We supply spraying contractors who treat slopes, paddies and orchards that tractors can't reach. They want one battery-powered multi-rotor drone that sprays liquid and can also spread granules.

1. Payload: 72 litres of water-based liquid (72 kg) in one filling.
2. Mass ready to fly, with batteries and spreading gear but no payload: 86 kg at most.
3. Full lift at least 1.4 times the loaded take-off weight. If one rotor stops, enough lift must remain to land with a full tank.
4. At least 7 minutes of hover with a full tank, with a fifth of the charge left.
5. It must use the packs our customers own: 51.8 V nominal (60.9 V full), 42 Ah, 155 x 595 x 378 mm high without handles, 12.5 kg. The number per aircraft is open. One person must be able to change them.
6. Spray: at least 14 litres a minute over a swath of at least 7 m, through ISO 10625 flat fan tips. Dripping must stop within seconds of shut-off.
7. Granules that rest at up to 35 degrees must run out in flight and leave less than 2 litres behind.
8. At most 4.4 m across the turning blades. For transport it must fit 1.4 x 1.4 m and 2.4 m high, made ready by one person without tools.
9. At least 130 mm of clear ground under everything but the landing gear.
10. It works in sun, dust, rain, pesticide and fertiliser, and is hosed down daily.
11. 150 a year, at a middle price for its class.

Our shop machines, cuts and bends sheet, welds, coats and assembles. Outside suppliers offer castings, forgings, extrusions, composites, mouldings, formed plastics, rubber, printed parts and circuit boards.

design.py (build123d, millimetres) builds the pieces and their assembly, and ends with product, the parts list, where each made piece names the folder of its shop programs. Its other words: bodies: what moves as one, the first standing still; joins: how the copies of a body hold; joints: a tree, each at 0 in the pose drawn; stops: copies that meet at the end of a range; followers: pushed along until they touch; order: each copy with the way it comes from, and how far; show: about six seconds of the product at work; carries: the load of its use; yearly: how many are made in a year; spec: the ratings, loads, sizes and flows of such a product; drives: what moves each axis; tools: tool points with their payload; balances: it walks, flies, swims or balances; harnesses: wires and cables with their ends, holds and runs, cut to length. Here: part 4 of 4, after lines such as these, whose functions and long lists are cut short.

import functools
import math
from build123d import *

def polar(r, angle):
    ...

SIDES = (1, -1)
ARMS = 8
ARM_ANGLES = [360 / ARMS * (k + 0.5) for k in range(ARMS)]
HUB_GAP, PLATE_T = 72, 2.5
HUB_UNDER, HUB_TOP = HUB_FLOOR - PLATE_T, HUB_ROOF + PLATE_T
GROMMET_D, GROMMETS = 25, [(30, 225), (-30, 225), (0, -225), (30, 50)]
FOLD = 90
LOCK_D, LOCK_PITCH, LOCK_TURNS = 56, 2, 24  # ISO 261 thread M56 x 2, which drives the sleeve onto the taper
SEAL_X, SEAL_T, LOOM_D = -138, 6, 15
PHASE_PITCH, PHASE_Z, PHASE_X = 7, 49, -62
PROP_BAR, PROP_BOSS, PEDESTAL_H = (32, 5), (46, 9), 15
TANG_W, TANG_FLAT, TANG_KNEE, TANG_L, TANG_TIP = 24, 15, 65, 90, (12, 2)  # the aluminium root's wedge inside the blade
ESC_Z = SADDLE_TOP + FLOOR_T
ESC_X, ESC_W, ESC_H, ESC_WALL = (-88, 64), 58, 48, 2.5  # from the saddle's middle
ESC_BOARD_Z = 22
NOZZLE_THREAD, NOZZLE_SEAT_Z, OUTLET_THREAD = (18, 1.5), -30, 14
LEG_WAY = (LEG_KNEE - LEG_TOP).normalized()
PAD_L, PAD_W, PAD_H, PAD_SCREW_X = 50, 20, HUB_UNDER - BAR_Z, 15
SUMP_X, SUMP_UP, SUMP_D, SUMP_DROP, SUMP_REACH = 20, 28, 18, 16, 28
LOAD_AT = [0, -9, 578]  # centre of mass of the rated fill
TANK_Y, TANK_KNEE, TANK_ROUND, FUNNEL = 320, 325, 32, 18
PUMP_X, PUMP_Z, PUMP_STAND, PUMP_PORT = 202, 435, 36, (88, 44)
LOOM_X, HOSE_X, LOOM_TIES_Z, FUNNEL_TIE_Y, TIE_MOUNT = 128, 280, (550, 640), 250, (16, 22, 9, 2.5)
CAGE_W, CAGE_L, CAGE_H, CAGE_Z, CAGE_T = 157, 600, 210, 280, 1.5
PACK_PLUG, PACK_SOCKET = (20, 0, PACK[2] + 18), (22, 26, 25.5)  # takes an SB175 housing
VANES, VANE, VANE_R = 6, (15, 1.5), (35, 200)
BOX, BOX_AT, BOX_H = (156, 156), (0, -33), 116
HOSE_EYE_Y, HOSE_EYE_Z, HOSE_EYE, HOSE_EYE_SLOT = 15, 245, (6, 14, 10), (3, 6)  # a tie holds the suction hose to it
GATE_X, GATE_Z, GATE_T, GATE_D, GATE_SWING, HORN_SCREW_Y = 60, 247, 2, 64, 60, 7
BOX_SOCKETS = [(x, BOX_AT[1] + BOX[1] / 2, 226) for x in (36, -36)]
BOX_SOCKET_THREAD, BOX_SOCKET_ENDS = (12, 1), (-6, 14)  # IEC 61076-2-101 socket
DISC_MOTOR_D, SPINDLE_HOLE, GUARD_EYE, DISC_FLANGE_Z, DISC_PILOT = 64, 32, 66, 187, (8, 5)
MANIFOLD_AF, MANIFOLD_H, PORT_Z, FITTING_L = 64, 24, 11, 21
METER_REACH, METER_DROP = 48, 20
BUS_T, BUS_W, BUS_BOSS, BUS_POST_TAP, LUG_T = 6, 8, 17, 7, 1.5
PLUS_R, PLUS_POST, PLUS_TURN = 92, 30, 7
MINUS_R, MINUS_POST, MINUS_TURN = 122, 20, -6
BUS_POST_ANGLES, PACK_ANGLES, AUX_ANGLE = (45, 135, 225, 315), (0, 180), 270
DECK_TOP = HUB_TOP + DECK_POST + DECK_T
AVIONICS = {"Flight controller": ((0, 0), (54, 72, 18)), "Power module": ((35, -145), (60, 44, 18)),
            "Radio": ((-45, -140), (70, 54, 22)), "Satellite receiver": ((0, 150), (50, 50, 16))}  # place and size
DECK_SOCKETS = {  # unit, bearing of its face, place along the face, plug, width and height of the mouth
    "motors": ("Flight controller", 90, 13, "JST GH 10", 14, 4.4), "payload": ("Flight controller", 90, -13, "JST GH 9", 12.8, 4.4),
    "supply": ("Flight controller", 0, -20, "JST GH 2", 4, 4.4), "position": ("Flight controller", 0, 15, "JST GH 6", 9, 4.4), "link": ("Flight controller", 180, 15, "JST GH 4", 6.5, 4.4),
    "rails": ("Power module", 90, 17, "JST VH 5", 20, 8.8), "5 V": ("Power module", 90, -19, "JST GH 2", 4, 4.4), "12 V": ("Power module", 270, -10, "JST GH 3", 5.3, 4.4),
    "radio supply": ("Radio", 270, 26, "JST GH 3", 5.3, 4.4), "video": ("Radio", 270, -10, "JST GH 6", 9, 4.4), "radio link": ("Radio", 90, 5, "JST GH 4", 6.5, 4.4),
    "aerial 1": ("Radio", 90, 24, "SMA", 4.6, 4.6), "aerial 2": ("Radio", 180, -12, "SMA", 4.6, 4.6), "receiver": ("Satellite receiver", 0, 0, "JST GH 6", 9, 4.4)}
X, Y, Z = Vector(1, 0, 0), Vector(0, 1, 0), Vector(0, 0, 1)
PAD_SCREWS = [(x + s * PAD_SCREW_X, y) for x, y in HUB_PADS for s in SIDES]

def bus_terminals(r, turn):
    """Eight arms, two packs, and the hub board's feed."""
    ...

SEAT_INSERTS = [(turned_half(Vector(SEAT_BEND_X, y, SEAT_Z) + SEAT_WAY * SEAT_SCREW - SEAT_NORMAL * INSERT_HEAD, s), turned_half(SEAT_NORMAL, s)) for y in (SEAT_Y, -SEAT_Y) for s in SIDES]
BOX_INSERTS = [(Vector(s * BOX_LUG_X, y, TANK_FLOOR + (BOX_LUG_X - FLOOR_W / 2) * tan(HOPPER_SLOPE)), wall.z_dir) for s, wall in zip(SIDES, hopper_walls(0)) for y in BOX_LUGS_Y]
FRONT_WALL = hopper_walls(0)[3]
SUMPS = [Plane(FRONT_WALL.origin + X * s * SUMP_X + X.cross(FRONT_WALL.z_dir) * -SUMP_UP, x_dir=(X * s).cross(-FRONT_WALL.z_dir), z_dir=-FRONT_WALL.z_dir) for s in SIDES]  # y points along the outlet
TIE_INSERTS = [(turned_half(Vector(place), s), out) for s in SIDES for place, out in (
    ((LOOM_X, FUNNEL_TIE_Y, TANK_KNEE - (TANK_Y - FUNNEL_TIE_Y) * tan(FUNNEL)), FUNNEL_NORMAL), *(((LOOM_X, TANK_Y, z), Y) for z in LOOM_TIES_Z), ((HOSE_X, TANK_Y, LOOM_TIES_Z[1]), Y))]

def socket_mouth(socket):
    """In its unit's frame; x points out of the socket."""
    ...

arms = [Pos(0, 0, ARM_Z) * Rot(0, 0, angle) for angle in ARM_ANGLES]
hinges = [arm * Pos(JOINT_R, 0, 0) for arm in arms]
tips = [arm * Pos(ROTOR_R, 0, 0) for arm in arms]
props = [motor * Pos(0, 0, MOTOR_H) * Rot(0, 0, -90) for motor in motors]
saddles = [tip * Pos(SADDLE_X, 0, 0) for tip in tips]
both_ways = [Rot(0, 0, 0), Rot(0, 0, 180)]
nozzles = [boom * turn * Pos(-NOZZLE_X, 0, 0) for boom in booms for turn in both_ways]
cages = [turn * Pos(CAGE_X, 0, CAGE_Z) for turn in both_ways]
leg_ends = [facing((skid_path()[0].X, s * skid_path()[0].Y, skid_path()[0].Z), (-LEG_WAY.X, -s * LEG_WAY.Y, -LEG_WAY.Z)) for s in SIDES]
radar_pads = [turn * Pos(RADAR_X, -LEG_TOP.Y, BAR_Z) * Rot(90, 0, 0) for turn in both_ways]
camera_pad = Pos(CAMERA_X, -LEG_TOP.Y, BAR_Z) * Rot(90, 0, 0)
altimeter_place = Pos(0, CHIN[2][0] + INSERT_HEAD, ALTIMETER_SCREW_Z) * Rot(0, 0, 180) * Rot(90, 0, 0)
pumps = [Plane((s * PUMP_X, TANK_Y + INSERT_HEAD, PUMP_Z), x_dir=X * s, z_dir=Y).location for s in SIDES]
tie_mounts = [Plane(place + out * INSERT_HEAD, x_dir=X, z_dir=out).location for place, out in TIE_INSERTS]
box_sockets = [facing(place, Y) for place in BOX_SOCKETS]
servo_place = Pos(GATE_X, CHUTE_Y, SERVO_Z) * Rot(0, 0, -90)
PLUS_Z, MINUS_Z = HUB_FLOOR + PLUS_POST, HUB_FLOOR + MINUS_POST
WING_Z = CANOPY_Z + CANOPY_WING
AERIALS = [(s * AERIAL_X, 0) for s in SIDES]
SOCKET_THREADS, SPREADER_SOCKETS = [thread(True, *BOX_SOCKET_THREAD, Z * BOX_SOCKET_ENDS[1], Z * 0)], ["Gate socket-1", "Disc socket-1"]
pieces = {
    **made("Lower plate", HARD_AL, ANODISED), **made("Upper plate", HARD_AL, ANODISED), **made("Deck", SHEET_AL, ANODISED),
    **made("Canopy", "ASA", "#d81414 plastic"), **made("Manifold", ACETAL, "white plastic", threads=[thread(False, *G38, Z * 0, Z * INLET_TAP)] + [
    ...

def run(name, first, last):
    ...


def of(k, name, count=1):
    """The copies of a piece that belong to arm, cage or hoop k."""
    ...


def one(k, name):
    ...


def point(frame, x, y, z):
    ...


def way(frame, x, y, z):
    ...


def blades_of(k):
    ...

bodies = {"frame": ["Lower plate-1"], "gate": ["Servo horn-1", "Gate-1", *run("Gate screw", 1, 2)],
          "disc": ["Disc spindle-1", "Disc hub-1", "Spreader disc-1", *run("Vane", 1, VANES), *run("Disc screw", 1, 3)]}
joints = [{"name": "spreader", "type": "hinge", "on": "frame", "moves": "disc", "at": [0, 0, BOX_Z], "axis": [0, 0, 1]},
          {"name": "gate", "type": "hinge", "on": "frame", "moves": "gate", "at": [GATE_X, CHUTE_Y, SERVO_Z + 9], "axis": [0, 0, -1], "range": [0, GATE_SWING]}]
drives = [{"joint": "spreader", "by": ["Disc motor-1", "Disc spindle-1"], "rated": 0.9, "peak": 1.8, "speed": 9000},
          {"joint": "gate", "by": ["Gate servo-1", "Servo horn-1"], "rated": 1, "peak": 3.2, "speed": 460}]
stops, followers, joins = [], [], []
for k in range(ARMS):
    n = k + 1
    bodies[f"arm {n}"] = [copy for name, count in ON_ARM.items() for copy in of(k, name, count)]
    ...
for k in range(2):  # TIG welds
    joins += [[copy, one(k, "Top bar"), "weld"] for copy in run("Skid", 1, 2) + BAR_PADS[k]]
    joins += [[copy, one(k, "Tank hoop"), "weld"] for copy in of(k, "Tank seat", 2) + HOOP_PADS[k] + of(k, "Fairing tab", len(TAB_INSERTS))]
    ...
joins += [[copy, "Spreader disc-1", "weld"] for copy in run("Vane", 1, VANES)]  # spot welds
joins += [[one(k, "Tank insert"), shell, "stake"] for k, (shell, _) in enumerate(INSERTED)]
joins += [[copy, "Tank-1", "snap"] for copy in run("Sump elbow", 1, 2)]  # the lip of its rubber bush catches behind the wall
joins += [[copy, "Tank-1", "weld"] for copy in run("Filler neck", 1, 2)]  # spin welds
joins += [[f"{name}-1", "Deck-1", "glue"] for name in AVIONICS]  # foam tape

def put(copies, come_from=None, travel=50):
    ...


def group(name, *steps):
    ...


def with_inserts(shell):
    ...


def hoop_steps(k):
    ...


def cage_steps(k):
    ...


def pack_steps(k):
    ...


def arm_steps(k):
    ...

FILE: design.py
def propeller_steps(k):
    washers = of(k, "Blade washer", 4)
    blades = {f"blade {k + 1}{side}": (root, copy, way(props[k], s, 0, 0)) for side, s, root, copy in zip("ab", SIDES, of(k, "Blade root", 2), blades_of(k))}
    return [*[group(name, put(root), put(copy, outward, TANG_L)) for name, (root, copy, outward) in blades.items()],  # each blade is moulded over its root
            *[put(copies, Z) for copies in (one(k, "Propeller hub"), of(k, "Propeller screw", 4), of(k, "Blade bush", 2), washers[:2], *(f"@{name}" for name in blades), washers[2:],
                                            of(k, "Wave washer", 2), one(k, "Propeller bridge"), of(k, "Blade bolt", 2) + of(k, "Bridge screw", 2))]]


order = [
    put("Skid-1"), put(run("Top bar", 1, 2), -X), put("Skid-2", -X), put(run("Bar pad", 1, 4), Z), put("Bar pad-6", Y), put(["Bar pad-5", "Bar pad-7"], -Y),
    *[put(copy, way(turn * end, 0, 0, 1)) for k, turn in enumerate(both_ways) for copy, end in zip(of(k, "Tube plug", 2), leg_ends)],
    group("hub", put("Lower plate-1"), put(run("Hinge base", 1, ARMS), Z), put(run("Hub screw", 1, 4 * ARMS), -Z),
          *[put(one(k, "Arm seal"), way(arms[k], -1, 0, 0)) for k in range(ARMS)], put(run("Grommet", 1, len(GROMMETS)) + run("Oval grommet", 1, 2), Z, 10),
          group("manifold", put("Manifold-1"), *[put(one(k, "Hose fitting"), way(arms[k], 1, 0, 0)) for k in range(ARMS)], put(run("Board post", 1, 4), Z)),
          put("@manifold", Z, 90), put(run("Manifold screw", 1, 2), -Z), put("Flow meter-1", -Z), put(run("Plus post", 1, 4) + run("Minus post", 1, 4), Z),
          put(run("Post screw", 1, 8), -Z), put(["Plus bus-1", "Minus bus-1"], Z), put(run("Bus screw", 1, 8), Z),
          put("Hub board-1", Z), put(run("Board screw", 1, 4), Z)),
    put("@hub", Z, 100), hoop_steps(0), hoop_steps(1),
    group("spreader", put("Spreader box-1"), {"put": SPREADER_SOCKETS, "path": [[0, -20, 0], [0, 0, 60]]}, put(run("Socket nut", 1, 2), Y),
          put(["Disc motor-1", "Disc spindle-1"], Z, 90), put(run("Disc motor screw", 1, 4), -Z), put(["Gate servo-1", "Servo horn-1"], Z, 70),
          put(run("Servo screw", 1, 4), Z), put("Gate-1", Z), put(run("Gate screw", 1, 2), Z), put("Gate seat-1", Z), put("Seat gasket-1", Z)),
    group("tank", *with_inserts("Tank-1"), put(run("Sump elbow", 1, 2), FRONT_WALL.z_dir), put(run("Filler neck", 1, 2), Z),
          put("@spreader", -Z, 100), *[put(one(k, "Box screw"), out, 25) for k, (_, out) in enumerate(BOX_INSERTS)],
          *[{"put": [f"@hoop {k + 1}"], "path": [[0, s * 150, 0], [0, 0, 30], [0, s * 320, 0]]} for k, s in enumerate(SIDES)],  # lifted over the filler's neck
          *[put(one(k, "Seat screw"), out, 20) for k, (_, out) in enumerate(SEAT_INSERTS)]),
    put("@tank", -Z, 700), put(run("Frame screw", 1, len(PAD_SCREWS)), Z),
    put(["Pump-1", "Pump-2", "Ground radar-1"], Y, 40), put(run("Tank screw", 1, 10), Y, 20),
    *[put(copy, out, 20) for k, (_, out) in enumerate(TIE_INSERTS) for copy in (one(k, "Tie mount"), one(10 + k, "Tank screw"))],
    put("Radar-2", Y, 20), put(["Radar-1", "Camera-1"], -Y, 15), put(run("Sensor screw", 3, 4), Y, 20), put(run("Sensor screw", 1, 2) + run("Sensor screw", 5, 6), -Y, 20),
    put(run("Filler cap", 1, 2), Z, 30), put("Disc guard-1", -Z), put(run("Guard screw", 1, 4), -Z), put("Disc hub-1", -Z),
    group("disc", put("Spreader disc-1"), put(run("Vane", 1, VANES), Z)), put("@disc", -Z), put(run("Disc screw", 1, 3), -Z),
]
for k, s in enumerate(SIDES):
    order += [group(f"brace {k + 1}", put(one(k, "Leg brace")), *[put(copy, X * s * end) for copy, end in zip(of(k, "Star nut", 2), SIDES)]),
              put(f"@brace {k + 1}", (0, s * LEG_WAY.Y, LEG_WAY.Z), 150),
              *[put(copy, X * s * end, 60) for name in ("Leg spacer", "Brace bolt") for copy, end in zip(of(k, name, 2), SIDES)], *cage_steps(k)]
order += [group("roof", put("Upper plate-1"), put(run("Canopy post", 1, 4) + run("Deck damper", 1, 4), Z), put(run("Canopy screw", 1, 4) + run("Deck screw", 1, 4), -Z)),
          put("@roof", Z), put(run("Hub screw", 4 * ARMS + 1, 8 * ARMS), Z)]
order += [step for k in range(ARMS) for step in arm_steps(k)]
order += [put(run("Terminal screw", 1, 22), Z, 80), put("Deck-1", Z), put(run("Deck washer", 1, 4), Z), put(run("Deck screw", 5, 8), Z), put([f"{name}-1" for name in AVIONICS], Z),
          group("canopy", put("Canopy-1"), put(run("Aerial", 1, 2), Z), put(run("Aerial nut", 1, 2), -Z)), put("@canopy", Z, 200),
          put(run("Canopy washer", 1, 4), Z), put(run("Canopy screw", 5, 8), Z)]
order += [step for k in range(ARMS) for step in propeller_steps(k)] + pack_steps(0) + pack_steps(1)


# Wiring
# +BAT, 51.8 V (60.9 V at most): two packs in parallel, 268 A each in loaded hover, over 50 mm2 leads to the two bus rings. Pulling both plugs isolates the aircraft.
# Each rotor: bus rings, AWG8 pair inside the arm (67 A, 125 A peak), speed controller, three AWG10 phases. Its throttle comes from J1 to J8 by a screened cable.
# +LAMP, 5 V 0.2 A: from each speed controller to its tip lamp.
# +PUMP1, +PUMP2, +DISC, 2.9 A each: 5 A fuses on the hub board, J10 to J12, to the drivers in the pumps and the disc motor.
# +AUX, 1 A: 3 A fuse, J18, to the power module, which gives +12V (radars on J14 to J16, radio, camera), +7V4 (gate servo on J13) and +5VFC (flight controller, receiver).
# +5V, 0.1 A: made on the hub board for the throttle buffer and the flow meter on J17.
# Three-way plugs with unlike pins are of unlike series: XH for the throttles, VH for pumps and disc, XA for the gate servo, PH for the flow meter.
# Stop: on disarm, the remote kill command or a broken link cable, STOP goes high, the buffer cuts all eight throttles, and the controllers stop.

RADAR_NETS = ["+12V", "GND", "CANH", "CANL"]
RIM_SOCKETS = {**{f"J{k + 1}": ("XH", angle, [f"THROTTLE{k + 1}", "GND", "DATA"]) for k, angle in enumerate(ARM_ANGLES)},  # series, bearing, nets
               "J10": ("VH", 82.5, ["+PUMP1", "GND", "PUMP1"]), "J11": ("VH", 97.5, ["+PUMP2", "GND", "PUMP2"]), "J12": ("VH", 127.5, ["+DISC", "GND", "DISC"]),
               "J13": ("XA", 52.5, ["GND", "+7V4", "GATE"]), "J14": ("XH", 37.5, RADAR_NETS), "J15": ("XH", 142.5, RADAR_NETS), "J16": ("XH", 307.5, RADAR_NETS)}
METER_NETS, MODULE_NETS = ["+5V", "GND", "FLOW"], ["+AUX", "GND", "+12V", "+7V4", "GND"]
MOTOR_LINK = [*(f"M{k + 1}" for k in range(ARMS)), "STOP", "GND"]
PAYLOAD_LINK = ["FLOW", "GATE", "PUMP2", "PUMP1", "DISC", "CANH", "CANL", "DATA", "GND"]
LINK_X, LINK_Y, MODULE_SOCKET, METER_SOCKET = 16, 32, (17, -48), (27, 44)
STAGE_PADS = [(-3, -1.5), (-3, 0), (-3, 1.5), (4, -3.5), (4, 3.5)]
TERMINALS = ARMS + len(PACK_ANGLES) + 1
HERE = Location()


def colours(nets):
    signals = iter(("white", "yellow", "green", "blue", "orange", "violet", "grey", "brown", "pink"))
    return ["red" if net[0] == "+" else "black" if net == "GND" else next(signals) for net in nets]


def cores(nets, amps):
    return [(net, str(n + 1), colour, amps if colour in ("red", "black") else 0.01) for n, (net, colour) in enumerate(zip(nets, colours(nets)))]


def cable(kind, start, end, nets, amps):
    return {"kind": kind, "from": start, "to": end, "cores": [[net, pin, pin, colour, load] for net, pin, colour, load in cores(nets, amps)]}


def wires(size, start, end, nets, amps):
    return [[net, f"{start}.{pin}", f"{end}.{pin}", f"{size} {colour}", load] for net, pin, colour, load in cores(nets, amps)]


def end(copy, by, frame, place, out, row=None, **more):
    return {"on": copy, "by": by, "at": point(frame, *place), "out": way(frame, *out), **({"row": way(frame, *row)} if row else {}), **more}


def hold(frame, place, along, **more):
    return {"at": point(frame, *place), "along": way(frame, *along), **more}


def hub_socket(ref):
    return {"board": "Hub board-1", "ref": ref, "keyed": "numbered label"}


def deck_socket(name):
    unit, _, _, plug, *_ = DECK_SOCKETS[name]
    return end(f"{unit}-1", plug, Pos(*AVIONICS[unit][0], DECK_TOP) * socket_mouth(name), (0, 0, 0), X, Y)


def bus_lugs(n, **more):
    """The ring terminals on both bus rings at terminal n."""
    lugs = {}
    for name, screw, r, turn, z in (("plus", n, PLUS_R, PLUS_TURN, PLUS_Z), ("minus", TERMINALS + n, MINUS_R, MINUS_TURN, MINUS_Z)):
        x, y = bus_terminals(r, turn)[n]
        lugs[name] = end(one(screw, "Terminal screw"), "ring M6", HERE, (x, y, z + BUS_T), (x / r, y / r, 0), Z, **more)
    return lugs


def supply_pair(size, load, amps, plus="1", minus="2"):
    return [["+BAT", "plus.1", f"{load}.{plus}", f"{size} silicone red", amps], ["GND", "minus.1", f"{load}.{minus}", f"{size} silicone black", amps]]


def tie(n, d):
    return hold(tie_mounts[n], (0, 0, TIE_MOUNT[2] + d / 2), Y, tie=one(n, "Tie mount"))


def arm_harnesses(k):
    arm, saddle, stage, under = arms[k], saddles[k], one(k, "Power stage"), ESC_Z + ESC_BOARD_Z
    loom = {"name": f"Arm {k + 1}", "after": "Terminal screw-1",  # threaded as the controller goes on, and landed in the hub at this step
            "ends": {**bus_lugs(k), "hub": hub_socket(f"J{k + 1}"),
                     "port": end(one(k, "Hose fitting"), "fitting", arm, (MANIFOLD_AF / 2 + FITTING_L, 0, PORT_Z - HUB_GAP / 2), X),
                     "stage": end(stage, "lead", saddle, (2, 0, under), -Z, pins={str(n + 1): point(saddle, x, y, under) for n, (x, y) in enumerate(STAGE_PADS)}),
                     "boom": end(one(k, "Hose elbow"), "fitting", tips[k], (-24, 0, 0), -X, after=one(k, "Hose elbow"))},
            "holds": {"root": hold(arm, (215, 0, 0), X), "seal": hold(hinges[k], (SEAL_X + SEAL_T / 2, 0, 0), X, by=one(k, "Arm seal")), "fork": hold(saddle, (-60, 0, -4), X)},
            "runs": [["plus", 120, "root"], ["minus", 88, "root"], ["hub", 145, "root"], ["port", 170, point(arm, 135, 0, -25), "root"], ["root", 40.5, "seal"],
                     {"via": ["seal", 1160, "fork"], "cover": "braid"}, ["fork", 100, "stage"], ["fork", 255, "boom"]],
            "wires": supply_pair("AWG8", "stage", 67, "4", "5"),
            "cables": [cable("3x0.14 screened cable", "hub", "stage", RIM_SOCKETS[f"J{k + 1}"][2], 0.01), {"kind": "PU hose 8x5", "d": 8, "from": "port", "to": "boom"}]}
    phases = {"name": f"Phases {k + 1}", "after": f"@floor {k + 1}",
              "ends": {"stage": end(stage, "solder", saddle, (ESC_X[1] - 12, 0, PHASE_Z), X, Y, pitch=PHASE_PITCH),
                       "motor": end(one(k, "Stator"), "lead", tips[k], (PHASE_X, 0, PHASE_Z), -X, Y, pitch=PHASE_PITCH)},
              "runs": [["stage", 110, "motor"]],
              "wires": [[f"{phase}{k + 1}", f"stage.{n + 1}", f"motor.{n + 1}", "AWG10 silicone black", 67] for n, phase in enumerate("UVW")]}
    lamp = {"name": f"Lamp {k + 1}", "after": f"@controller {k + 1}",
            "ends": {"stage": end(stage, "lead", saddle, (15, 0, under), -Z, Y), "lamp": {"board": one(k, "Lamp board"), "ref": "J1"}},
            "runs": [{"via": ["stage", 325, point(saddle, 16, 0, 22), point(saddle, 60, 10, 10), point(tips[k], 0, 14, 6), "lamp"], "cover": "twisted"}],
            "wires": wires("AWG26", "stage", "lamp", ["+LAMP", "GND"], 0.2)}
    return [loom, phases, lamp]


def pack_leads(k):
    turn = both_ways[k]
    return {"name": f"Pack {k + 1}", "after": "Terminal screw-1",
            "ends": {**bus_lugs(ARMS + k, mm2=50), "pack": end(one(k, "Battery"), "SB175", cages[k] * Pos(0, 0, CAGE_T), PACK_PLUG, -X, Y, amps=280, after=one(k, "Battery strap"))},
            "holds": {"fork": hold(turn, (215, 0, 818), (0.7, 0, -0.7))},
            "runs": [["plus", 127, "fork"], ["minus", 94, "fork"], {"via": ["fork", 272, point(turn, 275, 0, 765), point(turn, 350, 0, 720), "pack"], "cover": "braid"}],
            "wires": supply_pair("50 mm2", "pack", 268)}


def rear_loom(k):
    """The cables of a pump and of the spreader go up the rear fairing and through a grommet; the ground radar joins on the right."""
    s, (x, y) = SIDES[k], GROMMETS[k]
    pump, spreader = (("J10", "J13"), ("J11", "J12"))[k]
    units = [("pump", pump, "3x0.5 cable", 2.9, 100), ("spreader", spreader, *(("3x0.34 cable", 1), ("3x0.5 cable", 2.9))[k], 145)]
    ends = {"pump": end(one(k, "Pump"), "lead", pumps[k], (-52, 0, PUMP_STAND), -X),
            "spreader": end(SPREADER_SOCKETS[k], "M12 3", box_sockets[k], (0, 0, BOX_SOCKET_ENDS[1]), Z, keyed="A and B coding")}
    runs = [["spreader", 200, [s * 110, 200, 265], "funnel"], ["funnel", 325, [s * LOOM_X, TANK_Y + 8, TANK_KNEE - 5], [s * LOOM_X, TANK_Y + 10, PUMP_Z], "low"],
            ["pump", 140, [s * 120, 350, 465], "low"], ["low", 91, "high"],
            {"via": ["high", 350, [s * 125, 322, 720], [s * 85, 285, 752], [x, y + 6, 790], [x, y - 4, 830], "fork"], "cover": "braid"}]
    if s > 0:
        units.append(("radar", "J14", "4x0.14 screened cable", 0.2, 180))
        ends["radar"] = end("Ground radar-1", "lead", altimeter_place, (-40, -25, 16), -X)
        runs.append(["radar", 195, [110, 380, 465], "low"])
    return {"name": f"Rear {k + 1}", "after": "Terminal screw-1", "ends": {**ends, **{ref: hub_socket(ref) for _, ref, *_ in units}},
            "holds": {"funnel": tie(4 * k, 5.5), "low": tie(4 * k + 1, 10.5), "high": tie(4 * k + 2, 10.5), "fork": hold(HERE, (x, y - 52, 862), -Y)},
            "runs": runs + [["fork", length, [*polar(125, RIM_SOCKETS[ref][1]), 870], ref] for _, ref, _, _, length in units],
            "cables": [cable(kind, ref, unit, RIM_SOCKETS[ref][2], amps) for unit, ref, kind, amps, _ in units]}


def hoses(k):
    s, pump = SIDES[k], one(k, "Pump")
    inlet, outlet = (end(pump, "fitting", pumps[k], (PUMP_PORT[0], side * PUMP_PORT[1], PUMP_STAND), Y * side) for side in (s, -s))
    hose = [{"kind": "white PU hose 12x9", "d": 12, "from": "from", "to": "to"}]
    return [{"name": f"Suction {k + 1}", "after": pump, "ends": {"from": end(one(k, "Sump elbow"), "fitting", SUMPS[k].location, (0, SUMP_REACH, -SUMP_DROP), Y), "to": inlet},
             "holds": {"box": hold(HERE, (s * (BOX[0] / 2 + HOSE_EYE[0] + 6), HOSE_EYE_Y, HOSE_EYE_Z), Y, tie="Spreader box-1")},
             "runs": [["from", 205, [s * 100, -100, 260], "box"], ["box", 495, [s * 150, 190, 242], [s * 240, 310, 280], "to"]], "cables": hose},
            {"name": f"Delivery {k + 1}", "after": one(4 * k + 3, "Tie mount"), "holds": {"wall": tie(4 * k + 3, 12)},
             "ends": {"from": outlet, "to": end("Flow meter-1", "fitting", HERE, (s * METER_REACH, 0, HUB_UNDER - METER_DROP), X * s)},
             "runs": [["from", 168, "wall"], ["wall", 530, [s * 265, 315, 720], [s * 215, 200, 754], [s * 170, 60, 760], "to"]], "cables": hose}]


def lead(name, after, start, finish, via, **conductors):
    return {"name": name, "after": after, "ends": {"a": start, "b": finish}, "runs": [["a", *via, "b"]], **conductors}


def box_lead(k, unit, ref, frame, place, out, length, size, amps):
    socket = end(SPREADER_SOCKETS[k], "solder", box_sockets[k], (0, 0, BOX_SOCKET_ENDS[0]), -Z)
    return lead(unit, "Servo screw-1", socket, end(f"{unit}-1", "lead", frame, place, out), [length], wires=wires(size, "a", "b", RIM_SOCKETS[ref][2], amps))


def deck_lead(name, start, finish, via, size, nets, amps):
    return lead(name, "Flight controller-1", start, finish, via, wires=wires(f"{size} silicone", "a", "b", nets, amps))


harnesses = [
    *(harness for k in range(ARMS) for harness in arm_harnesses(k)), *(harness for k in range(2) for harness in (pack_leads(k), rear_loom(k), *hoses(k))),
    {"name": "Board feed", "after": "Terminal screw-1", "ends": {**bus_lugs(TERMINALS - 1), "board": hub_socket("J9")}, "holds": {"fork": hold(HERE, (0, -160, 857), Z)},
     "runs": [["plus", 65, "fork"], ["minus", 42, "fork"], ["fork", 80, "board"]], "wires": supply_pair("AWG16", "board", 10, "2", "1")},
    lead("Flow meter", "Hub board-1", hub_socket("J17"), end("Flow meter-1", "lead", HERE, (15, 18, HUB_UNDER - METER_DROP), Y), [95, [*GROMMETS[3], HUB_UNDER]],
         wires=wires("AWG26", "a", "b", METER_NETS, 0.02)),
    lead("Front radar", "Terminal screw-1", hub_socket("J16"), end("Radar-1", "lead", radar_pads[0], (-20, -33, PAD_H), -Z),
         [450, [70, -130, 868], [12, -205, 852], [5, -225, 808], [25, -240, 765], [100, -265, 750]], cables=[cable("4x0.14 screened cable", "a", "b", RADAR_NETS, 0.2)]),
    lead("Rear radar", "Terminal screw-1", hub_socket("J15"), end("Radar-2", "lead", radar_pads[1], (0, -33, PAD_H), -Z),
         [500, [-100, 77, 870], [-95, 150, 868], [-45, 205, 852], [-36, 223, 808], [-55, 232, 765], [-135, 262, 750]], cables=[cable("4x0.14 screened cable", "a", "b", RADAR_NETS, 0.2)]),
    box_lead(0, "Gate servo", "J13", servo_place, (-20, -10, -10), -Y, 110, "AWG22", 1),
    box_lead(1, "Disc motor", "J12", HERE, (-DISC_MOTOR_D / 2, 0, BOX_SOCKETS[1][2]), -X, 55, "AWG20", 2.9),
    lead("Camera", "Radio-1", deck_socket("video"), end("Camera-1", "lead", camera_pad, (35, -28, PAD_H), -Z),
         [410, [-20, -238, 882], [-5, -225, 808], [-25, -240, 765], [-90, -265, 752]],
         cables=[cable("6x0.14 screened cable", "a", "b", ["+12V", "GND", "TXP", "TXN", "RXP", "RXN"], 0.7)]),
    deck_lead("Motor link", hub_socket("J19"), deck_socket("motors"), [75, [-14, 62, 895]], "AWG28", MOTOR_LINK, 0.1),
    deck_lead("Payload link", hub_socket("J20"), deck_socket("payload"), [75, [14, 62, 895]], "AWG28", PAYLOAD_LINK, 0.1),
    deck_lead("Rails", hub_socket("J18"), deck_socket("rails"), [85, [17, -75, 902]], "AWG20", MODULE_NETS, 1),
    deck_lead("Controller supply", deck_socket("5 V"), deck_socket("supply"), [120], "AWG26", ["+5VFC", "GND"], 1),
    deck_lead("Radio supply", deck_socket("12 V"), deck_socket("radio supply"), [60], "AWG26", ["+12V", "GND"], 1),
    deck_lead("Radio link", deck_socket("radio link"), deck_socket("link"), [115], "AWG28", ["SBUS", "TX", "RX", "GND"], 0.01),
    deck_lead("Receiver", deck_socket("position"), deck_socket("receiver"), [160, [55, 80, 905]], "AWG28", ["+5VFC", "GPSTX", "GPSRX", "SCL", "SDA", "GND"], 0.2),
    *(lead(f"Aerial {k + 1}", "Radio-1", deck_socket(f"aerial {k + 1}"), end(one(k, "Aerial"), "lead", Pos(*AERIALS[k], WING_Z), (0, 0, -10), -Z), via,
           cables=[{"kind": "coax", "d": 1.8, "from": "a", "to": "b"}])
      for k, via in enumerate(([395, [-50, -55, 922], [90, -50, 910], [200, -30, 892]], [240, [-170, -100, 895], [-215, -20, 890]]))),
]


def every_arm(name, value):
    return {name.format(k + 1): value for k in range(ARMS)}


product = {
    "name": "Eight-rotor crop sprayer, 72 litres",
    "yearly": 150,
    "pieces": pieces,
    "bodies": bodies,
    "joins": joins,
    "joints": joints,
    "stops": stops,
    "followers": followers,
    "drives": drives,
    "tools": [{"on": "Tank-1", "at": LOAD_AT, "payload_kg": 72}],  # the rated fill
    "balances": True,
    "harnesses": harnesses,
    "order": order,
    "carries": [{"on": ["Tank-1"], "newtons": 706}],
    "show": [{"move": {**every_arm("rotor {}", 1440), "spreader": 1080, "gate": GATE_SWING}, "seconds": 3, "steady": True},
             {"move": {**every_arm("blade {}a", 90), **every_arm("blade {}b", 90), **every_arm("lock {}", 360 * LOCK_TURNS), "gate": 0}, "seconds": 1.2},
             {"move": every_arm("fold {}", FOLD), "seconds": 2}],
    "spec": {"grams": 86000,
             "size": [3410, 3410, 1000],  # without the blades, on legs that clear the spreader
             "volts": 51.8, "watts": 27800,  # in loaded hover, 227 N a rotor at 3200 rpm; 343 N takes 3900 rpm
             "loads": [{"on": "Propeller hub-1", "newtons": 343, "way": [0, 0, 1], "at": point(props[0], 0, 0, PROP_BOSS[1])},  # a rotor's full thrust
                       {"in": "Tank-1", "bar": 0.1}],  # the tank is vented: half a metre of liquid at 2 g
             "flows": [{"of": "water", "bar": 4, "in": point(tips[0], -20, 0, 0), "out": point(nozzles[0], 0, 0, NOZZLE_SEAT_Z - 5), "bore": 1}]},
}
